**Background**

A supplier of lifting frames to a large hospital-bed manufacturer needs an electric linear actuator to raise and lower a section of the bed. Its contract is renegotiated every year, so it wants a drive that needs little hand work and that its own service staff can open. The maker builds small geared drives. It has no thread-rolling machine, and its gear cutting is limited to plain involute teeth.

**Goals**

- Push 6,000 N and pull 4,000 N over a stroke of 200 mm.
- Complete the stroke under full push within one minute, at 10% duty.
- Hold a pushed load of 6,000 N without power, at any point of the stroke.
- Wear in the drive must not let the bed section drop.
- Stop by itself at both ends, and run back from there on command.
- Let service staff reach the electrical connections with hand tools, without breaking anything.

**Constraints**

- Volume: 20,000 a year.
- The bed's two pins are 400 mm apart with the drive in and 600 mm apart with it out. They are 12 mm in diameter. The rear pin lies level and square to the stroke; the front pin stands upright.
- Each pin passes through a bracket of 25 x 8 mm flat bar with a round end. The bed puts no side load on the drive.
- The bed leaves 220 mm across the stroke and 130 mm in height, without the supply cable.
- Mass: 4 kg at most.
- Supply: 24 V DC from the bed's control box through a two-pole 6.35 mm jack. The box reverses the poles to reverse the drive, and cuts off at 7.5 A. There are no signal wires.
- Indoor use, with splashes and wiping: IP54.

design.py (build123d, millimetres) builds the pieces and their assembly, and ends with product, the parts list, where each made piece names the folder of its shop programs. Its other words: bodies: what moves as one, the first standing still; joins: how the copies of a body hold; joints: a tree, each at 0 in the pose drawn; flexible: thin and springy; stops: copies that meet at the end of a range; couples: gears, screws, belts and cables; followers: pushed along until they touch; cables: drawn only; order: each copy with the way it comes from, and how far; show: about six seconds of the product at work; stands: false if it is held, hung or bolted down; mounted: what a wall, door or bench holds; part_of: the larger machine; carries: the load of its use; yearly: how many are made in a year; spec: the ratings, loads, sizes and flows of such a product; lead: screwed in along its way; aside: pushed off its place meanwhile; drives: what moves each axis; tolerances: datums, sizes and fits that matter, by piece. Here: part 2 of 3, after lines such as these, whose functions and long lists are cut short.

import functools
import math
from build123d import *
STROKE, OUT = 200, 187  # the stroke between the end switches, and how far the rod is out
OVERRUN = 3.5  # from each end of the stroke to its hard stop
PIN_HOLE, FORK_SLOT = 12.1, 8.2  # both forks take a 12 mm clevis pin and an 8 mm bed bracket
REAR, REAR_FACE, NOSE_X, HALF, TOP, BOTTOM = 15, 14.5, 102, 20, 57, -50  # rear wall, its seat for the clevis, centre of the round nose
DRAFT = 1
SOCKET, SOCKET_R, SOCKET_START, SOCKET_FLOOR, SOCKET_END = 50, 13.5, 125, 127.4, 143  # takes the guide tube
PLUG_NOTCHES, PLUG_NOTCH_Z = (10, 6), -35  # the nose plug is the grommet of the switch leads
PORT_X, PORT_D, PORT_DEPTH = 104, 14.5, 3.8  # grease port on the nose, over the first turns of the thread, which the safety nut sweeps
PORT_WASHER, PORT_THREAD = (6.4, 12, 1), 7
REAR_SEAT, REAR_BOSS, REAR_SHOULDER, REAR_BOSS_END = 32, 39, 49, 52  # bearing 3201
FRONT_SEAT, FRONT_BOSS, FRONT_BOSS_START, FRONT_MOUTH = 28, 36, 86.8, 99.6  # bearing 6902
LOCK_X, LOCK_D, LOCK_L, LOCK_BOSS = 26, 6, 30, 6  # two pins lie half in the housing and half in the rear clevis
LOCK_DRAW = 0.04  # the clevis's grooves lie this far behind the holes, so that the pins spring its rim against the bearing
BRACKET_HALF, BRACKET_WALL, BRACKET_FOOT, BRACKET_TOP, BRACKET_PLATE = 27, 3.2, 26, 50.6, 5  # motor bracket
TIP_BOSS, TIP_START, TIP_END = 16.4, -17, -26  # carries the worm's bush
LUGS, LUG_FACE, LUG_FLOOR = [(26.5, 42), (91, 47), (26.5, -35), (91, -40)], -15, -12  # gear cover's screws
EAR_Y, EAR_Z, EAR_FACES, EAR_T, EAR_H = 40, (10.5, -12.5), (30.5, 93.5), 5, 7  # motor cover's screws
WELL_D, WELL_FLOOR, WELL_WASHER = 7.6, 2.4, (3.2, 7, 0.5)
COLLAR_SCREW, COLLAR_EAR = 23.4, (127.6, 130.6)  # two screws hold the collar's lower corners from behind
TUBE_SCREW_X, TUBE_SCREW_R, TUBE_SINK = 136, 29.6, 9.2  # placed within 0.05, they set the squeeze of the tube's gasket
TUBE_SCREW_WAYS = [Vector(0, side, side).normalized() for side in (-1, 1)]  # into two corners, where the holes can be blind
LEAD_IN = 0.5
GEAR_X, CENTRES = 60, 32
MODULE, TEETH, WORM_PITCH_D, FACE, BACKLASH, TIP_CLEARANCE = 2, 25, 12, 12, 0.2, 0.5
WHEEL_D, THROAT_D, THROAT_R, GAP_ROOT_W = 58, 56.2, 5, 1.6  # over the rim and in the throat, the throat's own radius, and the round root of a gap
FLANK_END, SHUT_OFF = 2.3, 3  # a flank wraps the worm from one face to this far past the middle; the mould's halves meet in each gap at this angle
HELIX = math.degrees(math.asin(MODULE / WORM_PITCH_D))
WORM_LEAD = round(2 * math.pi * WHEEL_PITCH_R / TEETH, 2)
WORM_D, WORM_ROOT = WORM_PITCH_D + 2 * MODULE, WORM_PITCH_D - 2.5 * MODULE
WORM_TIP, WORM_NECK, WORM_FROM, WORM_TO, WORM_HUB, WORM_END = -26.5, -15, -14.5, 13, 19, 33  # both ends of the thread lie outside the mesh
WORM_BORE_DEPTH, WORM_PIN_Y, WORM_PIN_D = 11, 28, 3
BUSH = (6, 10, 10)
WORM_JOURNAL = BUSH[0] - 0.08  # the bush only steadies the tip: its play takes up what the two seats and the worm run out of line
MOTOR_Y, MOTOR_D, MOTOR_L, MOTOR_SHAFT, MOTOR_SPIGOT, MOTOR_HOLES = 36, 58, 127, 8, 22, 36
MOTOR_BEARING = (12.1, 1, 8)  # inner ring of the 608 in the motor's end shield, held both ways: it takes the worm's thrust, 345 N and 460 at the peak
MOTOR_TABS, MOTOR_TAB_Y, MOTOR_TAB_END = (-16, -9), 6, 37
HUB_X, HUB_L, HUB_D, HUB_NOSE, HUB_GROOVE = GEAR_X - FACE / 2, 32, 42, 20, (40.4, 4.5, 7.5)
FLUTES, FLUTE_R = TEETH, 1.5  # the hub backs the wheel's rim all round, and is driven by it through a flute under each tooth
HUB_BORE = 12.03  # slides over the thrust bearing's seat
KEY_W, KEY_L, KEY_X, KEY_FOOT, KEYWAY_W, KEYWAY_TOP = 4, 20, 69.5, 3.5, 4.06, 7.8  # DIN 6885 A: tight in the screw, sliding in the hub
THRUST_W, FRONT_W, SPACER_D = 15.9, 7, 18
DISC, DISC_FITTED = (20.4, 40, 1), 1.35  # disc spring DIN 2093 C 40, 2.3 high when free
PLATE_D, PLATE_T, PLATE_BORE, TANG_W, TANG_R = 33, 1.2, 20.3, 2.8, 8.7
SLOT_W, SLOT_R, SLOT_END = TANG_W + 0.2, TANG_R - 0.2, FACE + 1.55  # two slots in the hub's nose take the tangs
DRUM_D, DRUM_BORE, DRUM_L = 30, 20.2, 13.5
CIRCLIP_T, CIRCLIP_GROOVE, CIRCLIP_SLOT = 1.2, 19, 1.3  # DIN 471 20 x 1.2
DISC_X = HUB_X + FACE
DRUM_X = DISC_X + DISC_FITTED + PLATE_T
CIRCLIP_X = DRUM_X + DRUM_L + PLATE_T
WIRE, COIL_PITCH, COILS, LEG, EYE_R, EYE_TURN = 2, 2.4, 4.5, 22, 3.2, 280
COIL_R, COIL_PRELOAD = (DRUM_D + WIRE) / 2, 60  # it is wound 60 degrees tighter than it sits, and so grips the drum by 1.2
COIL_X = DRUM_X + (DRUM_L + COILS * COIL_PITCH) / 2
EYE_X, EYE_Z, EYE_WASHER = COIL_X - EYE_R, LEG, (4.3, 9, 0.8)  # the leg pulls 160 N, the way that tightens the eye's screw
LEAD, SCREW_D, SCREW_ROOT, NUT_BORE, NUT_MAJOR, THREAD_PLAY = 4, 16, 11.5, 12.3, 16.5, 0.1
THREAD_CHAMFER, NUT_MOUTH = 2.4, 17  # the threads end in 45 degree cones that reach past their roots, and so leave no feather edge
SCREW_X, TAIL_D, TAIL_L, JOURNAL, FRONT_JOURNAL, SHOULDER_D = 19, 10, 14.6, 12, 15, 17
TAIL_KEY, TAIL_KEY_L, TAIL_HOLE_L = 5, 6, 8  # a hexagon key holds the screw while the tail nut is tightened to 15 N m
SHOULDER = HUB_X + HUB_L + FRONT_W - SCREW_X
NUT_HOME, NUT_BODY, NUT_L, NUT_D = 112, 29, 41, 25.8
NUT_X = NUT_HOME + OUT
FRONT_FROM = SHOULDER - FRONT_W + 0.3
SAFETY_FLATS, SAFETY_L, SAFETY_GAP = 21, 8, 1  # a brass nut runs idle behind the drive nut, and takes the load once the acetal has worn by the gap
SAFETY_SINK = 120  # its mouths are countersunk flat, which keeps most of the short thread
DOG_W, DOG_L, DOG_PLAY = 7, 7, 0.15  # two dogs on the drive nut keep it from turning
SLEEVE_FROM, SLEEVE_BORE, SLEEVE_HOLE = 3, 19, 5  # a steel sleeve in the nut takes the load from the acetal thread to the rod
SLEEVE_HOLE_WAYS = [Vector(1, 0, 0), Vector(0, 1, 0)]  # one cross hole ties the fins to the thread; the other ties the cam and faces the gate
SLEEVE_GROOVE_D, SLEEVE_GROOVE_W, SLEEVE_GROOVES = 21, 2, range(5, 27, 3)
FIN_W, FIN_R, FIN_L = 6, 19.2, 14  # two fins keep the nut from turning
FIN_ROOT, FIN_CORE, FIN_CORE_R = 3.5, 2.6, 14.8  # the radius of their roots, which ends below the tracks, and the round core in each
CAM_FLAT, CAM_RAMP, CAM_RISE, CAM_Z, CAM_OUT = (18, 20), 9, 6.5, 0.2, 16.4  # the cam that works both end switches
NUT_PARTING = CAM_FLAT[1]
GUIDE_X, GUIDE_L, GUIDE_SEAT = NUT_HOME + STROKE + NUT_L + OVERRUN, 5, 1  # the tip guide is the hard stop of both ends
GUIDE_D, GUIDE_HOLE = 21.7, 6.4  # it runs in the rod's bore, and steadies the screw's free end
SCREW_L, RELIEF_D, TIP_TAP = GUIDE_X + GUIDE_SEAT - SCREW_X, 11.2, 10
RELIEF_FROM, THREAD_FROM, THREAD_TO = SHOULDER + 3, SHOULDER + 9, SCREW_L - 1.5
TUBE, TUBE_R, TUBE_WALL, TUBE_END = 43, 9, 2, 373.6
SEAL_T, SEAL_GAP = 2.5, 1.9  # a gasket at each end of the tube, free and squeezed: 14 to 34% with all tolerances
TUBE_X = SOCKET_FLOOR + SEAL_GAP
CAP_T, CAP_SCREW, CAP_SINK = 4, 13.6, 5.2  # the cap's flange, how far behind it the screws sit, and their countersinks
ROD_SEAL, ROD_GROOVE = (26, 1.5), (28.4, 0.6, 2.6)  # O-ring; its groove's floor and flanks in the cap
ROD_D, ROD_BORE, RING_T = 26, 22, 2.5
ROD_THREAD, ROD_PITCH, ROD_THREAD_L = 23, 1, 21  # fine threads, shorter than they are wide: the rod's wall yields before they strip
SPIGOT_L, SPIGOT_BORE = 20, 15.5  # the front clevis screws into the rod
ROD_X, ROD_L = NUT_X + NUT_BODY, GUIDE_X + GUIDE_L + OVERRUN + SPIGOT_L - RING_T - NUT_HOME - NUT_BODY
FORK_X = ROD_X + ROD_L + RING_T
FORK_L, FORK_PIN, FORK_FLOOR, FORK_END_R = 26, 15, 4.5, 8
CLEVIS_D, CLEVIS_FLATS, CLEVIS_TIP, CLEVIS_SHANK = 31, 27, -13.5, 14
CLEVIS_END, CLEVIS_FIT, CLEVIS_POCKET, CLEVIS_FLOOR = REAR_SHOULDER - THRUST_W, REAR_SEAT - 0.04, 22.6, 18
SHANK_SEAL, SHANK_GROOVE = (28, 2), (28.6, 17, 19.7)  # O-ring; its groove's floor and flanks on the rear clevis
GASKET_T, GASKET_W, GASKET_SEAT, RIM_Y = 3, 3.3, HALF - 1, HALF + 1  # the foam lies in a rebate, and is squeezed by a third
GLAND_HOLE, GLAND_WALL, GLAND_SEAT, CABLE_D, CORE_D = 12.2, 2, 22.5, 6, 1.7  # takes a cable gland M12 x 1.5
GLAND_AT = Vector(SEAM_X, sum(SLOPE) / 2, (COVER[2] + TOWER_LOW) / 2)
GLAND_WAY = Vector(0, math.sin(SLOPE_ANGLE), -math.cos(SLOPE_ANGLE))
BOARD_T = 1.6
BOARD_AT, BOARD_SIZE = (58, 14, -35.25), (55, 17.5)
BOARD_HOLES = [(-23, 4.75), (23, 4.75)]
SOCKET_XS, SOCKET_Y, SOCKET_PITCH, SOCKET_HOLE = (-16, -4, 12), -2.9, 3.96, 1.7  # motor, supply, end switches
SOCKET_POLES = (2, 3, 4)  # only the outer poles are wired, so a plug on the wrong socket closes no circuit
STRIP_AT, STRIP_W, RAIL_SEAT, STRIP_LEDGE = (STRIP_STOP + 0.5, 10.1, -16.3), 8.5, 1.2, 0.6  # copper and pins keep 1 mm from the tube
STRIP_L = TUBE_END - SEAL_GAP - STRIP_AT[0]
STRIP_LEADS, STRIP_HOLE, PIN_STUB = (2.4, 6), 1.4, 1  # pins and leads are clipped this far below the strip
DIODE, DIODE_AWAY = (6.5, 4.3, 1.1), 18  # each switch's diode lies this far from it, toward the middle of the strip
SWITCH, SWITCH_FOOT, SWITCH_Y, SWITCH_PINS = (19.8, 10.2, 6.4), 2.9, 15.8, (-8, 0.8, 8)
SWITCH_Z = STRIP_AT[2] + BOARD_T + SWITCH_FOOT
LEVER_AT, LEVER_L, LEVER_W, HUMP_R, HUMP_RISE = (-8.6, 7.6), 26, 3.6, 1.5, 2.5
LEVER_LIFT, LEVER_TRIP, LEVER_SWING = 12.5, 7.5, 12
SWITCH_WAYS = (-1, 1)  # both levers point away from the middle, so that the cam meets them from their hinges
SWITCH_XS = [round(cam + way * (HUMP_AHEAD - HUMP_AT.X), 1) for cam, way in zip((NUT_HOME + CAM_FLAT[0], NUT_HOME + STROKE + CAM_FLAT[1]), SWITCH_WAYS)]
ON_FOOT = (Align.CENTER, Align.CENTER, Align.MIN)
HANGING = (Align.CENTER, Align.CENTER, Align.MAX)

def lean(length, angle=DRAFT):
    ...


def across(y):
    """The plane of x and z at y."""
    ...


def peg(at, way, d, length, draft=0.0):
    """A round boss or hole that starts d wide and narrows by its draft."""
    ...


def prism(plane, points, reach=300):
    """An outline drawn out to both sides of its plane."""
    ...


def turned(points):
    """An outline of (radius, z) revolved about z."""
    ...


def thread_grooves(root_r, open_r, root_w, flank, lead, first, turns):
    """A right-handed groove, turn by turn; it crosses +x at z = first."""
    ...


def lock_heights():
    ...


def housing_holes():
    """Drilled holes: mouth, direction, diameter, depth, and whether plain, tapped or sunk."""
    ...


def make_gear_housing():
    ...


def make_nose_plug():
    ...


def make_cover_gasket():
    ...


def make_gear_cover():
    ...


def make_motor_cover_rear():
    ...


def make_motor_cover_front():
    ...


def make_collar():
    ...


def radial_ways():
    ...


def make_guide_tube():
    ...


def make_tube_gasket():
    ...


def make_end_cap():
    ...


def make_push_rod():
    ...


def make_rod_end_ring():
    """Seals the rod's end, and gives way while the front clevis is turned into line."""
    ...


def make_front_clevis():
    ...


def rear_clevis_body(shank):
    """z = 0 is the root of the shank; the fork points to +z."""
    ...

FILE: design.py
def make_rear_clevis():
    shank, end, (floor, rear, front) = CLEVIS_FIT / 2, CLEVIS_SHANK - CLEVIS_END, SHANK_GROOVE
    rim = [(0, end + 0.6), (13, end + 0.6), (13, end)]  # bears on the thrust bearing's outer ring only
    groove = [(r, CLEVIS_SHANK - x) for r, x in ((shank, front), (floor / 2, front), (floor / 2, rear), (shank, rear))]
    with BuildPart() as clevis:
        add(rear_clevis_body(turned([*rim, (shank - LEAD_IN, end), (shank, end + LEAD_IN), *groove, (shank, 0), (0, 0)])))
        add(peg((0, -CLEVIS_D, CLEVIS_SHANK), (0, 1, 0), PIN_HOLE, 2 * CLEVIS_D), mode=Mode.SUBTRACT)
        with Locations((0, 0, CLEVIS_SHANK - LOCK_X + LOCK_DRAW)), PolarLocations(REAR_SEAT / 2, 2):
            Cylinder(LOCK_D / 2, CLEVIS_D, rotation=(90, 0, 180), mode=Mode.SUBTRACT)  # grooves for the lock pins
    return clevis.part


# ---- drive train
THREAD_TIP = round(LEAD / 2 + THREAD_PLAY - 2 * lean(SCREW_D / 2 - LEAD / 4 - SCREW_ROOT / 2, 15), 2)  # width at the root of both Tr16 x 4 grooves
WORM_TIP_W = round(WORM_LEAD / 2 + 0.05 - 2 * lean((WORM_PITCH_D - WORM_ROOT) / 2, 20), 2)
NUT_PHASE = (SCREW_X + THREAD_FROM + LEAD / 2 - NUT_X) % LEAD
SAFETY_PHASE = (NUT_PHASE + SAFETY_GAP + SAFETY_L) % LEAD


def make_lead_screw():
    tail, seat, front, shoulder, major, relief, key = (d / 2 for d in (TAIL_D, JOURNAL, FRONT_JOURNAL, SHOULDER_D, SCREW_D, RELIEF_D, TAIL_KEY))
    socket = [(0, TAIL_HOLE_L + 1.5), (key, TAIL_HOLE_L), (key, 0.9), (key + LEAD_IN, 0)]
    journals = [(tail - 1, 0), (tail, 1), (tail, TAIL_L), (seat - LEAD_IN, TAIL_L), (seat, TAIL_L + LEAD_IN), (seat, FRONT_FROM),
                (front - LEAD_IN, FRONT_FROM), (front, FRONT_FROM + LEAD_IN), (front, SHOULDER)]
    body = [(shoulder, SHOULDER), (shoulder, RELIEF_FROM), (relief, RELIEF_FROM), (relief, THREAD_FROM), (major, THREAD_FROM + THREAD_CHAMFER),
            (major, THREAD_TO - THREAD_CHAMFER)]
    floor = SCREW_L - TIP_TAP
    tip = [(relief, THREAD_TO), (relief, SCREW_L - 0.2), (relief - 0.2, SCREW_L), (3, SCREW_L), (3, floor), (2.5, floor), (2.5, floor - 3), (0, floor - 4.5)]
    with BuildPart() as screw:
        add(turned(socket + journals + body + tip))
        with BuildSketch():
            RegularPolygon(key + 0.03, 6, major_radius=False)
        extrude(amount=TAIL_KEY_L, mode=Mode.SUBTRACT)
        with BuildSketch(Plane(origin=(0, KEY_FOOT, KEY_X - SCREW_X), x_dir=(0, 0, 1), z_dir=(0, 1, 0))):
            SlotOverall(KEY_L, KEY_W)
        extrude(amount=KEY_W, mode=Mode.SUBTRACT)
        turns = math.ceil((THREAD_TO - THREAD_FROM) / LEAD) + 1
        add(thread_grooves(SCREW_ROOT / 2, major + 0.3, THREAD_TIP, 15, LEAD, THREAD_FROM - LEAD, turns), mode=Mode.SUBTRACT, clean=False)
    return screw.part


@functools.cache
def make_nut_sleeve():
    out, bore, groove = ROD_THREAD / 2, SLEEVE_BORE / 2, SLEEVE_GROOVE_D / 2
    grooves = [point for z in SLEEVE_GROOVES for point in ((bore, z), (groove, z), (groove, z + SLEEVE_GROOVE_W), (bore, z + SLEEVE_GROOVE_W))]
    with BuildPart() as sleeve:
        add(turned([(bore, SLEEVE_FROM), *grooves, (bore, NUT_L), (out - 0.7, NUT_L), (out, NUT_L - 0.7), (out, SLEEVE_FROM)]))
        add([peg(Vector(0, 0, NUT_PARTING) - way * ROD_D, way, SLEEVE_HOLE, 2 * ROD_D) for way in SLEEVE_HOLE_WAYS], mode=Mode.SUBTRACT)
    return sleeve.part


def fin_section(z):
    """The nut's body with its fins at z, less the draft to both sides of the parting."""
    inset = lean(z - NUT_PARTING, 0.6)
    with BuildSketch(Plane.XY.offset(z)) as shape:
        RectangleRounded(2 * (FIN_R - inset), FIN_W - 2 * inset, 0.8 - inset)
        Circle(NUT_D / 2 - inset)
        fillet(shape.vertices().filter_by_position(Axis.X, -NUT_D / 2, NUT_D / 2), FIN_ROOT + inset)
    return shape.sketch


def fin_pockets():
    with BuildPart() as pockets:
        with BuildSketch(Plane.XY.offset(NUT_BODY - FIN_L - 0.5)):
            with PolarLocations(FIN_CORE_R, 2):
                Circle(FIN_CORE / 2)
        extrude(amount=FIN_L - 2, taper=0.6)
    return pockets.part


@functools.cache
def nut_body():
    """The drive nut with the room of its sleeve; the fins and the safety nut's dogs lie along x, the switch cam along +y."""
    rear, front, fins, radius = CAM_FLAT[0] - CAM_RAMP, NUT_BODY - NUT_PARTING, NUT_BODY - FIN_L, NUT_D / 2
    flat, tip, back = -CAM_Z, -CAM_Z - CAM_RISE, -CAM_Z - CAM_RISE - 0.65
    with BuildPart() as dogs:
        add(peg((0, 0, 1.5), (0, 0, -1), NUT_D - 0.6, DOG_L + 1.5, DRAFT))
        with BuildSketch(Plane(origin=(0, 0, 1.5), x_dir=(1, 0, 0), z_dir=(0, 0, -1))):
            with GridLocations(SAFETY_FLATS + 2 * DOG_PLAY + 5, 1, 2, 1):
                RectangleRounded(5, DOG_W, 0.6)
        extrude(amount=DOG_L + 1.5, taper=0.6, mode=Mode.INTERSECT)
    with BuildPart() as cam:
        add(prism(across(0), [(back + 0.15, rear), (tip, rear), (flat - 0.02, CAM_FLAT[0]), (flat, NUT_PARTING), (tip, NUT_BODY), (back + 0.12, NUT_BODY),
                              (back, NUT_PARTING)]))
        add(prism(Plane.YZ, [(10, 0), (CAM_OUT - lean(NUT_PARTING), 0), (CAM_OUT, NUT_PARTING), (CAM_OUT - lean(front), NUT_BODY), (10, NUT_BODY)]),
            mode=Mode.INTERSECT)
    with BuildPart() as body:
        add(turned([(0, 0), (radius - 1, 0), (radius - lean(NUT_PARTING - 1.5, 0.6), 1.5), (radius - lean(NUT_PARTING - fins, 0.6), fins), (0, fins)]))
        loft([fin_section(z) for z in (fins, NUT_PARTING, NUT_BODY)], ruled=True)
        add(peg((0, 0, NUT_BODY), (0, 0, 1), SLEEVE_BORE, NUT_L - NUT_BODY))
        add(fin_pockets(), mode=Mode.SUBTRACT)
        add([cam.part, dogs.part])
        add([peg((0, 0, z), (0, 0, way), NUT_MOUTH, THREAD_CHAMFER, 45) for z, way in ((0, 1), (NUT_L, -1))], mode=Mode.SUBTRACT)
    return body.part


def make_drive_nut():
    with BuildPart() as nut:
        add(nut_body())
        add([make_nut_sleeve(), peg((0, 0, 0), (0, 0, 1), NUT_BORE, NUT_L)], mode=Mode.SUBTRACT)
        add(thread_grooves(NUT_MAJOR / 2, NUT_BORE / 2 - 0.3, THREAD_TIP, 15, LEAD, NUT_PHASE - 2 * LEAD, NUT_L // LEAD + 4), mode=Mode.SUBTRACT, clean=False)
    return nut.part


def make_safety_nut():
    """Any of its six flats goes between the dogs, which sets the gap within a sixth of the lead."""
    with BuildPart() as nut:
        with BuildSketch():
            RegularPolygon(SAFETY_FLATS / 2, 6, major_radius=False, rotation=30)
            Circle(NUT_BORE / 2, mode=Mode.SUBTRACT)
        extrude(amount=SAFETY_L)
        add([peg((0, 0, z), (0, 0, way), NUT_MOUTH, THREAD_CHAMFER, SAFETY_SINK / 2) for z, way in ((0, 1), (SAFETY_L, -1))], mode=Mode.SUBTRACT)
        add(thread_grooves(NUT_MAJOR / 2, NUT_BORE / 2 - 0.3, THREAD_TIP, 15, LEAD, SAFETY_PHASE - 2 * LEAD, SAFETY_L // LEAD + 4), mode=Mode.SUBTRACT, clean=False)
    return nut.part


def make_tip_guide():
    out, hole, seat = GUIDE_D / 2, GUIDE_HOLE / 2, RELIEF_D / 2 + 0.05
    return turned([(hole, GUIDE_SEAT), (seat, GUIDE_SEAT), (seat, 0), (out - 0.3, 0), (out, 0.3), (out, GUIDE_L), (hole, GUIDE_L)])


def worm_outline():
    tip, root, out = WORM_JOURNAL / 2, WORM_ROOT / 2 - 0.1, WORM_D / 2
    return [(tip - LEAD_IN, WORM_TIP), (tip, WORM_TIP + LEAD_IN), (tip, WORM_NECK), (root, WORM_NECK), (root, WORM_FROM), (out, WORM_FROM + 1.5),
            (out, WORM_TO), (root, WORM_TO), (root, WORM_HUB), (out, WORM_HUB), (out, WORM_END - LEAD_IN), (out - LEAD_IN, WORM_END)]


def make_worm():
    bore, floor = MOTOR_SHAFT / 2, WORM_END - WORM_BORE_DEPTH
    with BuildPart() as worm:
        add(turned([(0, WORM_TIP), *worm_outline(), (bore + LEAD_IN, WORM_END), (bore, WORM_END - LEAD_IN), (bore, floor), (3.9, floor),
                    (3.9, floor - 0.6), (0, floor - 2.95)]))
        add(peg((-WORM_D, 0, WORM_PIN_Y), (1, 0, 0), WORM_PIN_D, 2 * WORM_D), mode=Mode.SUBTRACT)
        grooves = thread_grooves(WORM_ROOT / 2, WORM_D / 2 + 0.3, WORM_TIP_W, 20, WORM_LEAD, -2.5 * WORM_LEAD, 5)
        add(grooves, rotation=(0, 0, 90), mode=Mode.SUBTRACT, clean=False)
    return worm.part


def hub_flutes():
    with BuildSketch() as body:
        Circle(HUB_D / 2)
        with PolarLocations(HUB_GROOVE[0] / 2 + FLUTE_R + 0.1, FLUTES):
            Circle(FLUTE_R, mode=Mode.SUBTRACT)
    return body.sketch


@functools.cache
def make_wheel_hub():
    (floor, rear, front), slot = HUB_GROOVE, CIRCLIP_X + CIRCLIP_T - CIRCLIP_SLOT - HUB_X
    with BuildPart() as hub:
        extrude(hub_flutes(), amount=FACE)
        Cylinder(HUB_NOSE / 2, HUB_L, align=ON_FOOT)
        with BuildSketch():
            Circle(HUB_BORE / 2)
            Rectangle(KEYWAY_W, KEYWAY_TOP, align=(Align.CENTER, Align.MIN))
        extrude(amount=HUB_L, mode=Mode.SUBTRACT)
        for side in (-1, 1):
            with BuildSketch(Plane(origin=(side * SLOT_R, 0, HUB_L), x_dir=(0, 0, 1), z_dir=(side, 0, 0))):
                SlotCenterToCenter(2 * (HUB_L - SLOT_END), SLOT_W)
            extrude(amount=HUB_NOSE / 2, mode=Mode.SUBTRACT)
        add([Pos(0, 0, rear) * make_ring(floor, HUB_D + 2, front - rear), Pos(0, 0, slot) * make_ring(CIRCLIP_GROOVE, HUB_D, CIRCLIP_SLOT)], mode=Mode.SUBTRACT)
        add([peg((0, 0, z), (0, 0, way), HUB_BORE + 2 * LEAD_IN, LEAD_IN + 0.1, 45) for z, way in ((0, 1), (HUB_L, -1))], mode=Mode.SUBTRACT)
        add(turned([(HUB_NOSE / 2 - LEAD_IN, HUB_L), (HUB_NOSE / 2 + LEAD_IN, HUB_L), (HUB_NOSE / 2 + LEAD_IN, HUB_L - 2 * LEAD_IN)]), mode=Mode.SUBTRACT)
    return hub.part


def worm_reach(off, grow=0.0):
    """How near the worm's tips come to the wheel's axis, at off from mid face."""
    return CENTRES - math.sqrt((WORM_D / 2 + grow) ** 2 - off**2)


def wheel_flank(r, off):
    """The point at radius r to which the worm's thread, thicker by the backlash, sweeps out a gap while the wheel rolls past it."""
    def swept(turn):
        depth = CENTRES - r * math.cos(turn)
        half = (WORM_LEAD - WORM_TIP_W + BACKLASH) / 2 + lean(WORM_ROOT / 2, 20) - lean(math.hypot(off, depth), 20)
        advance = WORM_LEAD * math.atan2(off, depth) / math.tau
        return turn + (half + advance - r * math.sin(turn)) * math.tau / (TEETH * WORM_LEAD)

    swing, steps = math.acos(worm_reach(off, TIP_CLEARANCE) / r), 50
    return Vector(r, 0).rotate(Axis.Z, math.degrees(max(swept(swing * k / steps) for k in range(-steps, steps + 1))))


def wheel_gap_section(off):
    """The +y half of a tooth gap that looks to +x, with its round root. Toward +z root and flank run out straight, with draft."""
    throat, wrap = min(off, 0), min(off, FLANK_END)
    low, high, shares = worm_reach(throat), WHEEL_D / 2 + 0.5, [k / 7 for k in range(8)]
    flank = Edge.make_spline([wheel_flank(low + (high - low) * share, wrap) + Vector(0, lean(off - wrap)) for share in shares], parameters=shares)
    heel = Vector(low, wheel_flank(low, throat).Y - GAP_ROOT_W)
    bulge = 4 / 3 * (low - worm_reach(throat, TIP_CLEARANCE) + lean(off - throat, 2))
    with BuildSketch(Plane.XY.offset(FACE / 2 + off)) as section:
        with BuildLine():
            add(flank)
            Polyline(flank @ 1, (high, heel.Y), heel)
            Bezier(heel, heel - Vector(bulge, 0), flank @ 0 - (flank % 0) * bulge, flank @ 0)
        make_face()
    return section.sketch


def wheel_sector(inner, outer):
    """From the middle of the gap that looks to +x to the crest of the next tooth: one finger of the mould forms what lies here, and leaves to +z."""
    middle = Pos(0, 0, FACE / 2)
    gap = Plane(middle * Rot(SHUT_OFF - 90, 0, 0))
    crest = Plane(middle * Rot(0, 0, 180 / TEETH) * Rot(90 - HELIX, 0, 0))
    with BuildPart() as sector:
        with Locations((inner, 0, 0)):
            Box(outer - inner, outer, FACE, align=(Align.MIN, Align.CENTER, Align.MIN))
        split(bisect_by=gap)
        split(bisect_by=crest)
    return sector.part


def wheel_half_tooth():
    """One flank, under the half of the throat that rises toward z = 0."""
    rim, throat = WHEEL_D / 2, THROAT_D / 2
    horn = rim - lean(FACE / 4)
    wrap = math.sqrt(THROAT_R**2 - (throat + THROAT_R - horn) ** 2)
    with BuildPart() as half:
        with BuildSketch(Plane.XZ):
            with BuildLine():
                body = Polyline((throat, FACE / 2), (throat - lean(FACE / 2), FACE), (0, FACE), (0, 0), (rim, 0), (horn, FACE / 2 - wrap))
                RadiusArc(body @ 1, body @ 0, THROAT_R)
            make_face()
        revolve(axis=Axis.Z)
        add(wheel_sector(HUB_GROOVE[0] / 2 - 1, WHEEL_D), mode=Mode.INTERSECT)
        loft([wheel_gap_section(k - (FACE + 1) / 2) for k in range(FACE + 2)], mode=Mode.SUBTRACT)
    return half.part


@functools.cache
def wheel_rim():
    """Right-handed, throated teeth; at mid face a gap looks to -x. The two flanks of a tooth are alike, turned end for end."""
    half = wheel_half_tooth()
    with BuildPart() as rim:
        with PolarLocations(0, TEETH, start_angle=180):
            add([half, half.rotate(Axis((0, 0, FACE / 2), (1, 0, 0)), 180)])
    return rim.part


def make_worm_wheel():
    with BuildPart() as wheel:
        add(wheel_rim())
        add(make_wheel_hub(), mode=Mode.SUBTRACT)
    return wheel.part


def make_brake_drum():
    """Oil-filled sintered bronze: it is the friction lining, too."""
    return make_ring(DRUM_BORE, DRUM_D, DRUM_L)


def make_brake_plate():
    with BuildPart() as plate:
        with BuildSketch():
            Circle(PLATE_D / 2)
            Circle(PLATE_BORE / 2, mode=Mode.SUBTRACT)
            with PolarLocations(TANG_R, 2):
                RectangleRounded(4, TANG_W, 0.6, align=(Align.MIN, Align.CENTER))
        extrude(amount=PLATE_T)
    return plate.part


def make_bearing_spacer():
    out, bore, length = SPACER_D / 2, JOURNAL / 2 + 0.1, HUB_X - REAR_SHOULDER
    return turned([(bore, 0), (out, 0), (out, length), (bore, length)])


def make_brake_spring():
    """Left-handed, so that the turn of a falling load wraps it tighter on the drum."""
    start, heading = Vector(0, -COIL_R, 0), Vector(-1, 0, 0)
    centre = Vector(-EYE_Z, -COIL_R, EYE_X - COIL_X)
    eye = [centre + (start + heading * LEG - centre).rotate(Axis.Y, -EYE_TURN * part) for part in (0, 0.5, 1)]
    coil = Edge.make_helix(COIL_PITCH, COILS * COIL_PITCH, COIL_R, normal=(0, 0, -1), lefthand=True)
    coil = coil.rotate(Axis.Z, -90 - math.degrees(math.atan2((coil @ 0).Y, (coil @ 0).X)))
    with BuildPart() as spring:
        for path in (coil, Wire([Edge.make_line(start, eye[0]), Edge.make_three_point_arc(*eye)])):
            with BuildSketch(Plane(origin=start, x_dir=(0, 1, 0), z_dir=heading)):
                Circle(WIRE / 2)
            sweep(path=path, is_frenet=path is coil)
    return spring.part


# ---- boards
def outer_pole(poles):
    """From the middle of a socket to its first and last pin."""
    return (poles - 1) * SOCKET_PITCH / 2


def socket_pins():
    return [(x - outer_pole(poles) + k * SOCKET_PITCH, SOCKET_Y) for x, poles in zip(SOCKET_XS, SOCKET_POLES) for k in range(poles)]


def make_connector_board():
    with BuildPart() as board:
        with BuildSketch():
            Rectangle(*BOARD_SIZE)
            with Locations(*BOARD_HOLES):
                Circle(1.6, mode=Mode.SUBTRACT)
            with Locations(*socket_pins()):
                Circle(SOCKET_HOLE / 2, mode=Mode.SUBTRACT)
        extrude(amount=BOARD_T)
    return board.part


def switch_places():
    return [(x - STRIP_AT[0], SWITCH_Y - STRIP_AT[1]) for x in SWITCH_XS]


def lead_places():
    return [(x, SWITCH_Y - STRIP_AT[1]) for x in STRIP_LEADS]


def make_switch_strip():
    with BuildPart() as strip:
        with BuildSketch():
            Rectangle(STRIP_L, STRIP_W, align=(Align.MIN, Align.MIN))
            with Locations(*[(x + way * pin, y) for (x, y), way in zip(switch_places(), SWITCH_WAYS) for pin in SWITCH_PINS], *lead_places()):
                Circle(STRIP_HOLE / 2, mode=Mode.SUBTRACT)
        extrude(amount=BOARD_T)
    return strip.part


# ---- bought parts
def make_motor():
    """Face on z = 0, the shaft points to -z."""
    out, shaft, (ring, rear, front) = MOTOR_D / 2, MOTOR_SHAFT / 2 + 0.03, MOTOR_BEARING
    with BuildPart() as motor:
        add(turned([(shaft, -2), (MOTOR_SPIGOT / 2 - 0.4, -2), (MOTOR_SPIGOT / 2 - 0.02, -1.6), (MOTOR_SPIGOT / 2 - 0.02, 0), (out - 4, 0), (out, 4),
                    (out, MOTOR_L - 3), (out - 3, MOTOR_L), (12, MOTOR_L), (11, MOTOR_L + 5), (0, MOTOR_L + 5), (0, MOTOR_L + 3), (shaft, MOTOR_L + 3),
                    (shaft, MOTOR_L - 5), (11, MOTOR_L - 5), (11, MOTOR_L - 2), (out - 3, MOTOR_L - 2), (out - 2, MOTOR_L - 4), (out - 2, 10), (shaft, 10)]))
        add(peg((0, 0, rear - 0.03), (0, 0, 1), ring + 0.06, front - rear + 0.06), mode=Mode.SUBTRACT)
        with BuildSketch(Plane.XY.offset(28)):
            Circle(out - 1)
            Circle(20.6, mode=Mode.SUBTRACT)
            Rectangle(MOTOR_D, 14, mode=Mode.SUBTRACT)
        extrude(amount=MOTOR_L - 38)  # two ferrite magnets
        with Locations((0, 18.5, 15), (0, -18.5, 15)):
            Box(7, 16.6, 11)  # brushes in their holders
        with Locations((sum(MOTOR_TABS) / 2, out - 1.5, MOTOR_TAB_Y)):
            Box(14, 7, 7)
        with Locations(*[(x, MOTOR_TAB_END - 4, MOTOR_TAB_Y) for x in MOTOR_TABS]):
            Box(4.8, 8, 0.8)
        with GridLocations(MOTOR_HOLES, 1, 2, 1):
            Cylinder(2.5, 9, align=ON_FOOT, mode=Mode.SUBTRACT)
    return motor.part


def make_motor_armature():
    shaft, tip, stack, (ring, rear, front) = MOTOR_SHAFT / 2, WORM_END - WORM_BORE_DEPTH + 1 - MOTOR_Y, MOTOR_L - 13, MOTOR_BEARING
    with BuildPart() as armature:
        add(turned([(0, tip), (shaft - 0.5, tip), (shaft, tip + 0.5), (shaft, 11), (10, 11), (10, 22), (14, 23), (17, 26), (17, 30), (20, 30), (20, stack),
                    (17, stack), (17, stack + 4), (13, stack + 7), (shaft, stack + 7), (shaft, MOTOR_L + 2), (0, MOTOR_L + 2)]))
        add(peg((0, 0, rear), (0, 0, 1), ring, front - rear))
        with Locations((0, 0, 30)), PolarLocations(20, 12):
            Box(4, 2, stack - 30, align=ON_FOOT, mode=Mode.SUBTRACT)
        add(peg((-MOTOR_SHAFT, 0, WORM_PIN_Y - MOTOR_Y), (1, 0, 0), WORM_PIN_D, 2 * MOTOR_SHAFT), mode=Mode.SUBTRACT)
    return armature.part


def make_inner_ring(bore, d, width):
    return turned([(bore / 2 + 0.3, 0), (d / 2, 0), (d / 2, width), (bore / 2 + 0.3, width), (bore / 2, width - 0.3), (bore / 2, 0.3)])


def make_outer_ring(inner, d, width):
    """With its balls and seals, which lie below the ring's faces."""
    bore, lip, out = inner / 2 + 0.1, d / 2 - 2.6, d / 2
    return turned([(bore, 0.5), (lip, 0.5), (lip, 0), (out - 0.3, 0), (out, 0.3), (out, width - 0.3), (out - 0.3, width), (lip, width), (lip, width - 0.5),
                   (bore, width - 0.5)])


def make_ring(bore, out, length, edge=0.0):
    with BuildPart() as ring:
        Cylinder(out / 2, length, align=ON_FOOT)
        Cylinder(bore / 2, length, align=ON_FOOT, mode=Mode.SUBTRACT)
        if edge:
            chamfer(ring.edges().filter_by(GeomType.CIRCLE), edge)
    return ring.part


def make_o_ring(bore, cord):
    with BuildPart() as ring:
        Torus((bore + cord) / 2, cord / 2)
    return ring.part


def make_spring_pin(d, length):
    with BuildPart() as pin:
        Cylinder(d / 2, length, align=HANGING)
        chamfer(pin.edges().filter_by(GeomType.CIRCLE), 0.1 * d)
        Cylinder(0.3 * d, length, align=HANGING, mode=Mode.SUBTRACT)
        Box(0.12 * d, d, length, align=(Align.CENTER, Align.MIN, Align.MAX), mode=Mode.SUBTRACT)
    return pin.part


def make_disc_spring():
    """As fitted; its outer edge stands on z = 0."""
    bore, out, thick = DISC
    return turned([(out / 2, 0), (out / 2, thick), (bore / 2, DISC_FITTED), (bore / 2, DISC_FITTED - thick)])


def make_circlip():
    inner, lug, back, gap = CIRCLIP_GROOVE / 2, 4, 2.6, 3.6
    hole_x = (gap + lug) / 2
    hole_y = -math.sqrt((inner + lug / 2) ** 2 - hole_x**2)
    with BuildPart() as ring:
        with BuildSketch() as flat:
            with Locations((0, 0.2 * back)):
                Circle(inner + 0.8 * back)
            with Locations((-hole_x, -0.6 * inner), (hole_x, -0.6 * inner)):
                Rectangle(lug, inner + lug, align=(Align.CENTER, Align.MAX))
            Circle(inner + lug, mode=Mode.INTERSECT)
            Circle(inner, mode=Mode.SUBTRACT)
            Rectangle(gap, inner + 2 * lug, align=(Align.CENTER, Align.MAX), mode=Mode.SUBTRACT)
            fillet(flat.vertices(), 0.15 * back)
            with Locations((-hole_x, hole_y), (hole_x, hole_y)):
                Circle(1, mode=Mode.SUBTRACT)  # for the pliers
        extrude(amount=CIRCLIP_T)
    return ring.part


def make_key():
    with BuildPart() as key:
        with BuildSketch():
            SlotOverall(KEY_L, KEY_W)
        extrude(amount=KEY_W)
        chamfer(key.edges().group_by(Axis.Z)[0] + key.edges().group_by(Axis.Z)[-1], 0.2)
    return key.part


def make_tail_nut():
    with BuildPart() as nut:
        with BuildSketch():
            RegularPolygon(8, 6, major_radius=False)
        extrude(amount=8.4)
        add(turned([(0, 0), (8, 0), (9.3, 1), (9.3, 7.4), (8, 8.4), (0, 8.4)]), mode=Mode.INTERSECT)
        add(turned([(0, 8.4), (7.5, 8.4), (7.5, 10.3), (6.4, 11.4), (0, 11.4)]))
        Cylinder(TAIL_D / 2, 11.4, align=ON_FOOT, mode=Mode.SUBTRACT)
    return nut.part


def make_screw(d, length, head_d, head_h, drive, point=False, sunk=False, button=False):
    """Origin under the head (on top of a countersunk one); drive is "cross", "slot" or the size of the hexagon key."""
    tip = [(0, -length), (0.1 * d, -length), (d / 2, 0.8 * d - length)] if point else [(0, -length), (0.38 * d, -length), (d / 2, 0.12 * d - length)]
    if sunk:
        head, top = [(d / 2, -head_h), (head_d / 2, 0), (0, 0)], 0
    else:
        side, crown = (0.3, 0.25) if button else {"cross": (0.55, 0.32), "slot": (0.8, 0.46)}.get(drive, (0.9, 0.45))
        head, top = [(d / 2, 0), (head_d / 2, 0), (head_d / 2, side * head_h), (crown * head_d, head_h), (0, head_h)], head_h
    with BuildPart() as screw:
        add(turned(tip + head))
        with BuildSketch(Plane.XY.offset(top)):
            if drive == "cross":
                Rectangle(0.52 * head_d, 0.22 * d)
                Rectangle(0.22 * d, 0.52 * head_d)
            elif drive == "slot":
                Rectangle(head_d, 1.6)
            else:
                RegularPolygon(drive / 2, 6, major_radius=False)
        extrude(amount=-0.55 * head_h, mode=Mode.SUBTRACT)
    return screw.part


def make_limit_switch():
    """Origin between its mounting holes; the lever lies at +y and is hinged at -x."""
    length, height, thick = SWITCH
    with BuildPart() as case:
        with Locations((0, height / 2 - SWITCH_FOOT, 0)):
            Box(length, height, thick)
        chamfer(case.edges().filter_by(Axis.Z), 0.4)
        with GridLocations(9.5, 1, 2, 1):
            Cylinder(2.35 / 2, thick, mode=Mode.SUBTRACT)
        with Locations((-2.5, height - SWITCH_FOOT - 1.4, 0)):
            Box(2.9, 2.8, 2.1, mode=Mode.SUBTRACT)  # the plunger's guide
        with Locations(LEVER_AT):
            Cylinder(0.65, LEVER_W + 0.2, mode=Mode.SUBTRACT)
        with Locations(*[(x, -SWITCH_FOOT, 0) for x in SWITCH_PINS]):
            Box(0.5, BOARD_T + PIN_STUB, 1.2, align=(Align.CENTER, Align.MAX, Align.CENTER))
    return case.part


def make_switch_lever():
    """With the plunger that follows it."""
    with BuildPart() as lever:
        with BuildSketch(Plane(origin=(*LEVER_AT, 0), x_dir=Vector(1, 0, 0).rotate(Axis.Z, LEVER_LIFT), z_dir=(0, 0, 1))):
            with Locations((LEVER_L, 0)):
                for radius, mode in ((HUMP_R, Mode.ADD), (HUMP_R - 0.3, Mode.SUBTRACT)):
                    SlotCenterToCenter(2 * HUMP_RISE, 2 * radius, rotation=90, mode=mode)
                Rectangle(4 * HUMP_R, 2 * HUMP_RISE, align=(Align.CENTER, Align.MAX), mode=Mode.SUBTRACT)
            Rectangle(LEVER_L - HUMP_R + 0.2, 0.3, align=(Align.MIN, Align.CENTER))
            Circle(0.6)
        extrude(amount=LEVER_W / 2, both=True)
        add(peg((-2.5, 6.3, 0), (0, 1, 0), 2, 2.55))
    return lever.part

def make_switch_diode():
    """Surface mount, in a TO-277A case; it stands on its terminals."""
    length, width, height = DIODE
    with BuildPart() as diode:
        Box(length - 1, width, height, align=ON_FOOT)
        Box(length, width - 1, 0.3, align=ON_FOOT)
    return diode.part


def hexagon(across_flats, z0, z1):
    with BuildPart() as nut:
        add(peg((0, 0, z0), (0, 0, 1), 1.156 * across_flats, z1 - z0))
        chamfer(nut.edges().sort_by(Axis.Z)[-1 if z0 > 0 else 0], 0.05 * across_flats)
        with BuildSketch(Plane.XY.offset(z0)):
            RegularPolygon(across_flats / 2, 6, major_radius=False)
        extrude(amount=z1 - z0, mode=Mode.INTERSECT)
    return nut.part


def make_gland_body():
    """Cable gland M12 x 1.5; the wall's outer face is z = 0."""
    with BuildPart() as body:
        add([hexagon(15, 1, 5), turned([(0, -7), (5.3, -7), (6, -6.3), (6, 1.5), (6.2, 1.5), (6.2, 13.9), (0, 13.9)])])
        add(turned([(0, -8), (3.9, -8), (3.9, 5), (4.9, 5), (4.9, 15), (0, 15)]), mode=Mode.SUBTRACT)
    return body.part


def make_gland_seal():
    with BuildPart() as seal:
        add([turned([(CABLE_D / 2, 5), (4.85, 5), (4.85, 14.7), (4.1, 19.5), (CABLE_D / 2, 19.5)]), make_ring(12.2, 15, 1)])
    return seal.part


def make_gland_dome_nut():
    with BuildPart() as nut:
        add(peg((0, 0, 6), (0, 0, 1), 14.4, 15))
        fillet(nut.edges().sort_by(Axis.Z)[-1], 2.5)
        add(hexagon(15, 6, 13.4))
        add(turned([(0, 5), (6.25, 5), (6.25, 14.1), (4.9, 14.8), (4.2, 19.5), (4.2, 22), (0, 22)]), mode=Mode.SUBTRACT)
    return nut.part


def make_gland_locknut():
    with BuildPart() as nut:
        add(hexagon(18, -GLAND_WALL - 5, -GLAND_WALL))
        Cylinder(6, 20, mode=Mode.SUBTRACT)
    return nut.part


def make_board_socket(poles):
    wall = [(1.8, 0), (3.3, 0), (3.3, 7), (3.8, 7), (3.1, 9.4), (2.1, 9.4), (2.1, 3.2), (1.8, 3.2)]  # keys and holds the plug
    with BuildPart() as socket:
        with Locations((0, -1.4, 0)):
            Box(poles * SOCKET_PITCH, 6.8, 3.2, align=ON_FOOT)
        add(prism(Plane.YZ, wall, outer_pole(poles) + 0.75))
        with Locations((0, 0, -3.7)), GridLocations(SOCKET_PITCH, 1, poles, 1):
            Box(1.14, 1.14, 14.6, align=ON_FOOT)
    return socket.part


def make_lead_plug(poles):
    with BuildPart() as plug:
        with Locations((0, -1, 3.2)):
            Box(poles * SOCKET_PITCH, 6, 12.5, align=ON_FOOT)
        add(prism(Plane.YZ, [(1.9, 9.6), (3.9, 9.6), (3.9, 6.9), (3.4, 6.9), (4.1, 5), (4.9, 5), (4.9, 14.5), (3.9, 14.5), (3.9, 11), (1.9, 11)], 2))  # latch
        with Locations((0, 0, 3.2)), GridLocations(SOCKET_PITCH, 1, poles, 1):
            Box(1.14, 1.14, 8, align=ON_FOOT, mode=Mode.SUBTRACT)
    return plug.part


def make_supply_plug():
    """Two-pole 6.35 mm jack to IEC 60603-11; the cable enters at z = 0."""
    return turned([(0, 0), (4, 0), (4.5, 12), (6.5, 15), (6.5, 38), (5, 38), (5, 42), (3.17, 42), (3.17, 64), (2.3, 66), (3, 69.5), (1, 72), (0, 72)])


# ---- places
AXIS_Z = -BOTTOM
LIFT = Pos(0, 0, AXIS_Z)


def on_axis(x):
    """A round piece's z along the rod, from x on."""
    return LIFT * Pos(x, 0, 0) * Rot(0, 90, 0)


def on_motor_axis(y):
    return LIFT * Pos(GEAR_X, y, CENTRES) * Rot(-90, 0, 0)


def facing(at, way):
    return LIFT * Plane(origin=at, z_dir=way).location


def world(x, y, z):
    return [x, y, z + AXIS_Z]


ON_BOARD = LIFT * Pos(*BOARD_AT) * Rot(-90, 0, 0)
AT_SOCKETS = [ON_BOARD * Pos(x, SOCKET_Y, BOARD_T) for x in SOCKET_XS]
ON_STRIP = [LIFT * Pos(x, SWITCH_Y, SWITCH_Z) * Rot(0, 0, 90 - 90 * way) * Rot(90, 0, 0) for x, way in zip(SWITCH_XS, SWITCH_WAYS)]
BY_SWITCHES = [LIFT * Pos(x - way * DIODE_AWAY, STRIP_AT[1] + STRIP_W / 2, STRIP_AT[2] + BOARD_T) for x, way in zip(SWITCH_XS, SWITCH_WAYS)]
IN_WELLS = [facing((EAR_FACES[side > 0] + side * WELL_FLOOR, EAR_Y, z), (side, 0, 0)) for side in (-1, 1) for z in EAR_Z]
IN_PORT, IN_GLAND = facing((PORT_X, 0, TOP - PORT_DEPTH), (0, 0, 1)), facing(GLAND_AT, GLAND_WAY)
ON_EYE = facing((EYE_X, -COIL_R - WIRE / 2, EYE_Z), (0, -1, 0))
JACK_AT, JACK_WAY = (54, 318, 6.5 - AXIS_Z), (1, 0, 0)

if __name__ == "__main__":
    gasket, lock_pin, washer = make_cover_gasket(), make_spring_pin(LOCK_D, LOCK_L), make_ring(*WELL_WASHER)
    switch, lever = make_limit_switch(), make_switch_lever()
    m3, m5, tapping = make_screw(3, 8, 5.6, 2.4, "cross"), make_screw(5, 12, 8.5, 5, 4), make_screw(2.9, 9.5, 5.5, 2.4, "cross", point=True)
    tube_screw, cap_screw = make_screw(4, 8, 8.96, 2.48, 2.5, sunk=True), make_screw(2.5, 7, 5, 1.25, "cross", sunk=True)
    assembly = Compound(children=[
        LIFT * make_gear_housing(),  # Gear housing-1
        LIFT * make_nose_plug(),  # Nose plug-1
        IN_PORT * make_ring(*PORT_WASHER),  # Grease port washer-1
        IN_PORT * Pos(0, 0, PORT_WASHER[2]) * make_screw(6, 8, 13, 3.1, "slot"),  # Grease port screw-1
        LIFT * Pos(CLEVIS_SHANK, 0, 0) * Rot(0, -90, 0) * make_rear_clevis(),  # Rear clevis-1
        on_axis(sum(SHANK_GROOVE[1:]) / 2) * make_o_ring(*SHANK_SEAL),  # Clevis seal-1
        *[LIFT * Pos(LOCK_X, 0, z) * Rot(math.copysign(90, z), 0, 0) * Pos(0, 0, LOCK_L / 2) * lock_pin for z in lock_heights()],  # Clevis lock pin
        on_motor_axis(MOTOR_Y) * make_motor(),  # Motor-1
        on_motor_axis(MOTOR_Y) * make_motor_armature(),  # Motor armature-1
        *[facing((GEAR_X + side * MOTOR_HOLES / 2, MOTOR_Y - BRACKET_PLATE, CENTRES), (0, -1, 0)) * m5 for side in (-1, 1)],  # Motor screw
        on_motor_axis(0) * make_worm(),  # Worm-1
        facing((GEAR_X + WORM_D / 2, WORM_PIN_Y, CENTRES), (1, 0, 0)) * make_spring_pin(WORM_PIN_D, WORM_D),  # Worm pin-1
        on_motor_axis(TIP_END) * make_ring(*BUSH, 0.3),  # Worm bush-1
        on_axis(HUB_X) * make_worm_wheel(),  # Worm wheel-1
        on_axis(HUB_X) * make_wheel_hub(),  # Wheel hub-1
        on_axis(DISC_X) * make_disc_spring(),  # Disc spring-1
        *[on_axis(x) * make_brake_plate() for x in (DRUM_X - PLATE_T, DRUM_X + DRUM_L)],  # Brake plate
        on_axis(DRUM_X) * make_brake_drum(),  # Brake drum-1
        on_axis(CIRCLIP_X) * make_circlip(),  # Brake circlip-1
        on_axis(COIL_X) * make_brake_spring(),  # Brake spring-1
        ON_EYE * make_ring(*EYE_WASHER),  # Spring washer-1
        ON_EYE * Pos(0, 0, EYE_WASHER[2]) * make_screw(4, 12, 7, 4, 3),  # Spring screw-1
        on_axis(SCREW_X) * make_lead_screw(),  # Lead screw-1
        LIFT * Pos(KEY_X, KEY_FOOT, 0) * Rot(-90, 0, 0) * make_key(),  # Key-1
        on_axis(HUB_X + HUB_L) * make_inner_ring(FRONT_JOURNAL, 19.2, FRONT_W),  # Front bearing inner ring-1
        on_axis(HUB_X + HUB_L) * make_outer_ring(19.2, FRONT_SEAT, FRONT_W),  # Front bearing outer ring-1
        on_axis(REAR_SHOULDER) * make_bearing_spacer(),  # Bearing spacer-1
        on_axis(CLEVIS_END) * make_inner_ring(JOURNAL, 18.4, THRUST_W),  # Thrust bearing inner ring-1
        on_axis(CLEVIS_END) * make_outer_ring(18.4, REAR_SEAT, THRUST_W),  # Thrust bearing outer ring-1
        on_axis(CLEVIS_END - 2) * make_ring(10.5, 20, 2),  # Tail washer-1
        facing((CLEVIS_END - 2, 0, 0), (-1, 0, 0)) * make_tail_nut(),  # Tail nut-1
        on_axis(NUT_X) * make_drive_nut(),  # Drive nut-1
        on_axis(NUT_X) * make_nut_sleeve(),  # Nut sleeve-1
        on_axis(NUT_X - SAFETY_GAP - SAFETY_L) * make_safety_nut(),  # Safety nut-1
        on_axis(GUIDE_X) * make_tip_guide(),  # Tip guide-1
        on_axis(GUIDE_X + GUIDE_L) * make_screw(6, 12, 10.5, 3.3, 4, button=True),  # Tip screw-1
        on_axis(ROD_X) * make_push_rod(),  # Push rod-1
        on_axis(FORK_X - RING_T) * make_rod_end_ring(),  # Rod end ring-1
        on_axis(FORK_X) * make_front_clevis(),  # Front clevis-1
        LIFT * Pos(TUBE_X, 0, 0) * make_guide_tube(),  # Guide tube-1
        *[LIFT * Pos(x, 0, 0) * make_tube_gasket() for x in (SOCKET_FLOOR, TUBE_END - SEAL_T)],  # Tube gasket
        *[facing(Vector(TUBE_SCREW_X, 0, 0) + way * (TUBE_SCREW_R - 0.12), way) * tube_screw for way in TUBE_SCREW_WAYS],  # Tube screw
        LIFT * Pos(*STRIP_AT) * make_switch_strip(),  # Switch strip-1
        *[place * switch for place in ON_STRIP],  # Limit switch
        *[place * lever for place in ON_STRIP],  # Switch lever
        *[place * make_switch_diode() for place in BY_SWITCHES],  # Switch diode
        LIFT * make_collar(),  # Collar-1
        *[facing((COLLAR_EAR[0], side * COLLAR_SCREW, -COLLAR_SCREW), (-1, 0, 0)) * tapping for side in (-1, 1)],  # Collar screw
        LIFT * Pos(TUBE_END, 0, 0) * make_end_cap(),  # End cap-1
        on_axis(TUBE_END + sum(ROD_GROOVE[1:]) / 2) * make_o_ring(*ROD_SEAL),  # Rod seal-1
        *[facing(Vector(TUBE_END - CAP_SCREW, 0, 0) + way * (TUBE / 2 - 0.1), way) * cap_screw for way in radial_ways()],  # Cap screw
        *[LIFT * Pos(0, y, 0) * gasket for y in (-GASKET_SEAT, GASKET_SEAT + GASKET_T)],  # Cover gasket
        LIFT * make_gear_cover(),  # Gear cover-1
        *[facing((x, LUG_FLOOR, z), (0, 1, 0)) * tapping for x, z in LUGS],  # Gear cover screw
        ON_BOARD * make_connector_board(),  # Connector board-1
        *[ON_BOARD * Pos(x, y, BOARD_T) * m3 for x, y in BOARD_HOLES],  # Board screw
        AT_SOCKETS[0] * make_board_socket(SOCKET_POLES[0]),  # Board socket-1
        AT_SOCKETS[1] * make_board_socket(SOCKET_POLES[1]),  # Supply board socket-1
        AT_SOCKETS[2] * make_board_socket(SOCKET_POLES[2]),  # Switch board socket-1
        AT_SOCKETS[0] * make_lead_plug(SOCKET_POLES[0]),  # Lead plug-1
        AT_SOCKETS[1] * make_lead_plug(SOCKET_POLES[1]),  # Supply lead plug-1
        AT_SOCKETS[2] * make_lead_plug(SOCKET_POLES[2]),  # Switch lead plug-1
        LIFT * make_motor_cover_rear(),  # Motor cover rear-1
        LIFT * make_motor_cover_front(),  # Motor cover front-1
        *[place * washer for place in IN_WELLS],  # Motor cover washer
        *[place * Pos(0, 0, WELL_WASHER[2]) * m3 for place in IN_WELLS],  # Motor cover screw
        IN_GLAND * make_gland_body(),  # Cable gland body-1
        IN_GLAND * make_gland_seal(),  # Cable gland seal-1
        IN_GLAND * make_gland_dome_nut(),  # Cable gland dome nut-1
        IN_GLAND * make_gland_locknut(),  # Cable gland locknut-1
        facing(JACK_AT, JACK_WAY) * make_supply_plug(),  # Supply plug-1
    ])


# ---- the product
GREY, WHITE, BLACK = "#9ba2a8 paint", "#e9e7df plastic", "black plastic"
FRONT_PIN = world(FORK_X + FORK_PIN, 0, 0)
PUSH, PULL = 6000, 4000


def copies(name, count):
    return [f"{name}-{k + 1}" for k in range(count)]


def made(name, material, finish, **more):
    return {name: {"folder": name.lower().replace(" ", "_"), "material": material, "finish": finish, **more}}


def thread(male, d, pitch, start, end):
    return {"male": male, "d": d, "pitch": pitch, "from": list(start), "to": list(end)}


def put(names, way, travel):
    return {"put": [names] if isinstance(names, str) else names, "from": list(way), "travel": travel}


def core(colour, *points):
    return {"d": CORE_D, "finish": f"{colour} plastic", "through": [["frame", world(*at), list(way)] for at, way in points]}


def strip_lead(number):
    return (STRIP_AT[0] + STRIP_LEADS[number], SWITCH_Y, STRIP_AT[2] + BOARD_T)


def plug_notch(number, x):
    return (x, PLUG_NOTCHES[number], PLUG_NOTCH_Z)


def plug_pin(socket, side):
    """Where a core enters one of the three plugs."""
    return (BOARD_AT[0] + SOCKET_XS[socket] + side * outer_pole(SOCKET_POLES[socket]), BOARD_AT[1] + BOARD_T + 15.7, BOARD_AT[2] - SOCKET_Y)


MOTOR = ("brushed permanent-magnet DC worm-drive motor 24 V 106 W, 58 x 127, 1450 rpm, 0.7 N m, 7 A, 10% duty, with thermal cut-out; "
         "cross-drilled shaft, located both ways in a 608 ball bearing for 500 N of thrust")
MICROSWITCH = "subminiature microswitch with 26 mm leaf lever and simulated roller 4 mm high, 20 x 10, 10 A 30 V DC, PCB"
GLAND = "cable gland M12 x 1.5, cable 3.5 to 7 mm, nylon, IP68"
THRUST_BEARING = "double-row angular contact ball bearing 3201-2RS 12 x 32 x 15.9"
SOCKETS, PLUGS = ("Board socket", "Supply board socket", "Switch board socket"), ("Lead plug", "Supply lead plug", "Switch lead plug")
X, Y, Z, BACK, SIDE, DOWN = (1, 0, 0), (0, 1, 0), (0, 0, 1), (-1, 0, 0), (0, -1, 0), (0, 0, -1)
SHEATH_END = GLAND_AT - GLAND_WAY * 8
TRAVEL = [-OUT - OVERRUN, STROKE - OUT + OVERRUN]  # from hard stop to hard stop

product = {
    "name": "Electric linear actuator",
    "yearly": 20000,
    "part_of": "hospital bed",
    "stands": False,
    "mounted": ["Rear clevis-1"],
    "pieces": {
        **made("Gear housing", "aluminium A380", GREY, threads=[thread(False, d, {3: 0.5, 4: 0.7, 6: 1}[d], at, Vector(at) + Vector(way) * depth)
                                                                for at, way, d, depth, kind in housing_holes() if kind == "tapped"]),
        **made("Nose plug", "TPE", "#9ba2a8 plastic"),
        **made("Rear clevis", "aluminium A380", GREY),
        **made("Front clevis", "aluminium A380", GREY, threads=[thread(True, ROD_THREAD, ROD_PITCH, (0, 0, -SPIGOT_L), (0, 0, -RING_T))]),
        **made("Worm", "steel C45", "steel"),
        **made("Worm wheel", "acetal (POM)", "white plastic"),
        **made("Wheel hub", "sintered steel", "steel"),
        **made("Brake drum", "sintered bronze", "bronze"),
        **made("Brake plate", "spring steel", "steel"),
        **made("Brake spring", "spring steel", "steel", flexible=True),
        **made("Lead screw", "steel C45", "steel", threads=[thread(True, TAIL_D, 1.5, (0, 0, 0), (0, 0, TAIL_L - 2)),
                                                            thread(False, 6, 1, (0, 0, SCREW_L), (0, 0, SCREW_L - TIP_TAP))]),
        **made("Bearing spacer", "sintered steel", "steel"),
        **made("Drive nut", "acetal (POM)", "white plastic"),
        **made("Nut sleeve", "structural steel S355", "steel", threads=[thread(True, ROD_THREAD, ROD_PITCH, (0, 0, NUT_BODY), (0, 0, NUT_L))]),
        **made("Safety nut", "brass C360", "brass"),
        **made("Tip guide", "brass C360", "brass"),
        **made("Push rod", "stainless steel 304", "blackened steel",
               threads=[thread(False, ROD_THREAD, ROD_PITCH, (0, 0, end), (0, 0, abs(end - ROD_THREAD_L))) for end in (0, ROD_L)]),
        **made("Rod end ring", "HDPE", WHITE),
        **made("Guide tube", "aluminium 6063-T6", "aluminium"),
        **made("Tube gasket", "silicone", "#e9e7df rubber"),
        **made("End cap", "acetal (POM)", WHITE),
        **made("Collar", "PC-ABS V0", WHITE),
        **made("Gear cover", "PC-ABS V0", WHITE),
        **made("Motor cover rear", "PC-ABS V0", WHITE),
        **made("Motor cover front", "PC-ABS V0", WHITE),
        **made("Cover gasket", "foam", "dark grey rubber"),
        **made("Connector board", "FR4", "green plastic"),
        **made("Switch strip", "FR4", "green plastic"),
        "Motor": {"bought": MOTOR, "finish": "zinc steel", "material": "steel", "grams": 865,
                  "threads": [thread(False, 5, 0.8, (side * MOTOR_HOLES / 2, 0, 0), (side * MOTOR_HOLES / 2, 0, 9)) for side in (-1, 1)]},
        "Motor armature": {"bought": MOTOR, "finish": "steel", "material": "steel", "grams": 690},
        "Motor screw": {"bought": "ISO4762 M5x12"},
        "Worm pin": {"bought": "slotted spring pin ISO 8752 3 x 16", "finish": "blackened steel", "material": "spring steel"},
        "Clevis lock pin": {"bought": "slotted spring pin ISO 8752 6 x 30", "finish": "blackened steel", "material": "spring steel"},
        "Clevis seal": {"bought": "ORING 28x2"},
        "Rod seal": {"bought": "ORING 26x1.5"},
        "Worm bush": {"bought": "sintered bronze bush 6 x 10 x 10", "finish": "bronze", "material": "sintered bronze"},
        "Key": {"bought": "DIN6885 A 4x4x20", "finish": "steel", "material": "steel C45"},
        "Disc spring": {"bought": "disc spring DIN 2093 C 40, 40 x 20.4 x 1, 2.3 high, pressed to 1.35 at 1020 N", "finish": "blackened steel",
                        "material": "spring steel", "grams": 7.3},
        "Brake circlip": {"bought": "shaft circlip DIN 471 20 x 1.2, groove 19 x 1.3", "finish": "blackened steel", "material": "spring steel", "grams": 1.3,
                          "flexible": True},
        "Front bearing inner ring": {"bought": "BEARING 6902"},
        "Front bearing outer ring": {"bought": "BEARING 6902"},
        "Thrust bearing inner ring": {"bought": THRUST_BEARING, "finish": "steel", "material": "bearing steel 100Cr6", "grams": 17},
        "Thrust bearing outer ring": {"bought": THRUST_BEARING, "finish": "steel", "material": "bearing steel 100Cr6", "grams": 41},
        "Tail washer": {"bought": "ISO7089 M10"},
        "Tail nut": {"bought": "ISO7040 M10"},
        "Tip screw": {"bought": "ISO7380 M6x12"},
        "Spring screw": {"bought": "ISO4762 M4x12"},
        "Spring washer": {"bought": "ISO7089 M4"},
        "Tube screw": {"bought": "ISO10642 M4x8"},
        "Grease port screw": {"bought": "slotted pan head screw DIN 921 M6x8", "finish": "zinc steel", "material": "steel",
                              "threads": [thread(True, 6, 1, (0, 0, 0), (0, 0, -8))]},
        "Grease port washer": {"bought": "plastic washer M6, 6.4 x 12 x 1, thin, nylon", "finish": "white plastic", "material": "PA6"},
        "Cap screw": {"bought": "countersunk thread-forming screw for plastics 2.5 x 7", "finish": "zinc steel", "material": "steel",
                      "threads": [thread(True, 2.5, -1.1, (0, 0, -1.25), (0, 0, -7))]},
        "Collar screw": {"bought": "TAPPING 2.9x9.5"},
        "Gear cover screw": {"bought": "TAPPING 2.9x9.5"},
        "Board screw": {"bought": "ISO7045 M3x8"},
        "Motor cover screw": {"bought": "ISO7045 M3x8"},
        "Motor cover washer": {"bought": "NYLON M3"},
        "Cable gland body": {"bought": GLAND, "finish": "light grey plastic", "material": "PA6", "threads": [thread(True, 12, 1.5, (0, 0, 1), (0, 0, -7))]},
        "Cable gland seal": {"bought": GLAND, "finish": "black rubber", "material": "rubber"},
        "Cable gland dome nut": {"bought": GLAND, "finish": "light grey plastic", "material": "PA6"},
        "Cable gland locknut": {"bought": GLAND, "finish": "light grey plastic", "material": "PA6",
                                "threads": [thread(False, 12, 1.5, (0, 0, -GLAND_WALL), (0, 0, -GLAND_WALL - 5))]},
        "Limit switch": {"bought": MICROSWITCH, "finish": BLACK, "material": "PBT-GF30", "grams": 1.5},
        "Switch lever": {"bought": MICROSWITCH, "finish": "stainless steel", "material": "stainless spring steel 301"},
        "Switch diode": {"bought": "Schottky diode 10 A 100 V, surface mount, TO-277A", "finish": BLACK, "material": "FR4", "grams": 0.1},
        **{name: {"bought": f"JST B{poles}P-VH header, {poles} poles, 10 A", "finish": "white plastic", "material": "PA6", "grams": poles / 4}
           for name, poles in zip(SOCKETS, SOCKET_POLES)},
        **{name: {"bought": f"JST VHR-{poles}N plug with two crimp contacts, {poles} poles, 10 A", "finish": "white plastic", "material": "PA6", "grams": grams}
           for name, poles, grams in zip(PLUGS, SOCKET_POLES, (0.8, 1, 1.2))},
        "Supply plug": {"bought": "moulded jack plug 6.35 mm, 2 poles, 24 V 10 A", "finish": "#9a9a96 plastic", "material": "PVC", "grams": 14},
    },
    "bodies": {
        "frame": ["Gear housing-1"],
        "rod": ["Drive nut-1", "Nut sleeve-1", "Safety nut-1", "Push rod-1", "Rod end ring-1", "Front clevis-1"],
        "screw": ["Lead screw-1", "Key-1", "Wheel hub-1", "Worm wheel-1", "Bearing spacer-1", "Front bearing inner ring-1", "Thrust bearing inner ring-1",
                  "Tail washer-1", "Tail nut-1", "Tip guide-1", "Tip screw-1", "Disc spring-1", *copies("Brake plate", 2), "Brake circlip-1",
                  "Brake drum-1"],  # the drum as it turns while the rod goes out; on the way back it stands still
        "rotor": ["Motor armature-1", "Worm-1", "Worm pin-1"],
        "rear lever": ["Switch lever-1"],
        "front lever": ["Switch lever-2"],
    },
    # Both threads of the rod, and the motor, spring, tip and tube screws, take thread lock; the cap screws are bedded in sealant.
    # The board and motor cover screws have a nylon patch. The joins leave all this out
    "joins": [
        ["Worm bush-1", "Gear housing-1", "press"],  # sold oversize, and drawn as fitted, like the spring pins
        *[[pin, "Gear housing-1", "press"] for pin in copies("Clevis lock pin", 2)],
        ["Worm pin-1", "Worm-1", "press"],
        ["Worm pin-1", "Motor armature-1", "press"],
        ["Nose plug-1", "Gear housing-1", "press"],
        ["Worm wheel-1", "Wheel hub-1", "overmould"],
        ["Drive nut-1", "Nut sleeve-1", "overmould"],
        ["Front bearing inner ring-1", "Lead screw-1", "press"],  # the seat is k6, and drawn at the bore's size
        *[[part, "Switch strip-1", "solder"] for part in copies("Limit switch", 2) + copies("Switch diode", 2)],
        *[[f"{socket}-1", "Connector board-1", "solder"] for socket in SOCKETS],
        ["Motor cover rear-1", "Motor cover front-1", "glue"],  # cemented for good: the cover goes on and comes off as one
        *[[f"{plug}-1", f"{socket}-1", "snap"] for plug, socket in zip(PLUGS, SOCKETS)],
        *[[gasket, "Gear housing-1", "glue"] for gasket in copies("Cover gasket", 2)],  # self-adhesive
    ],
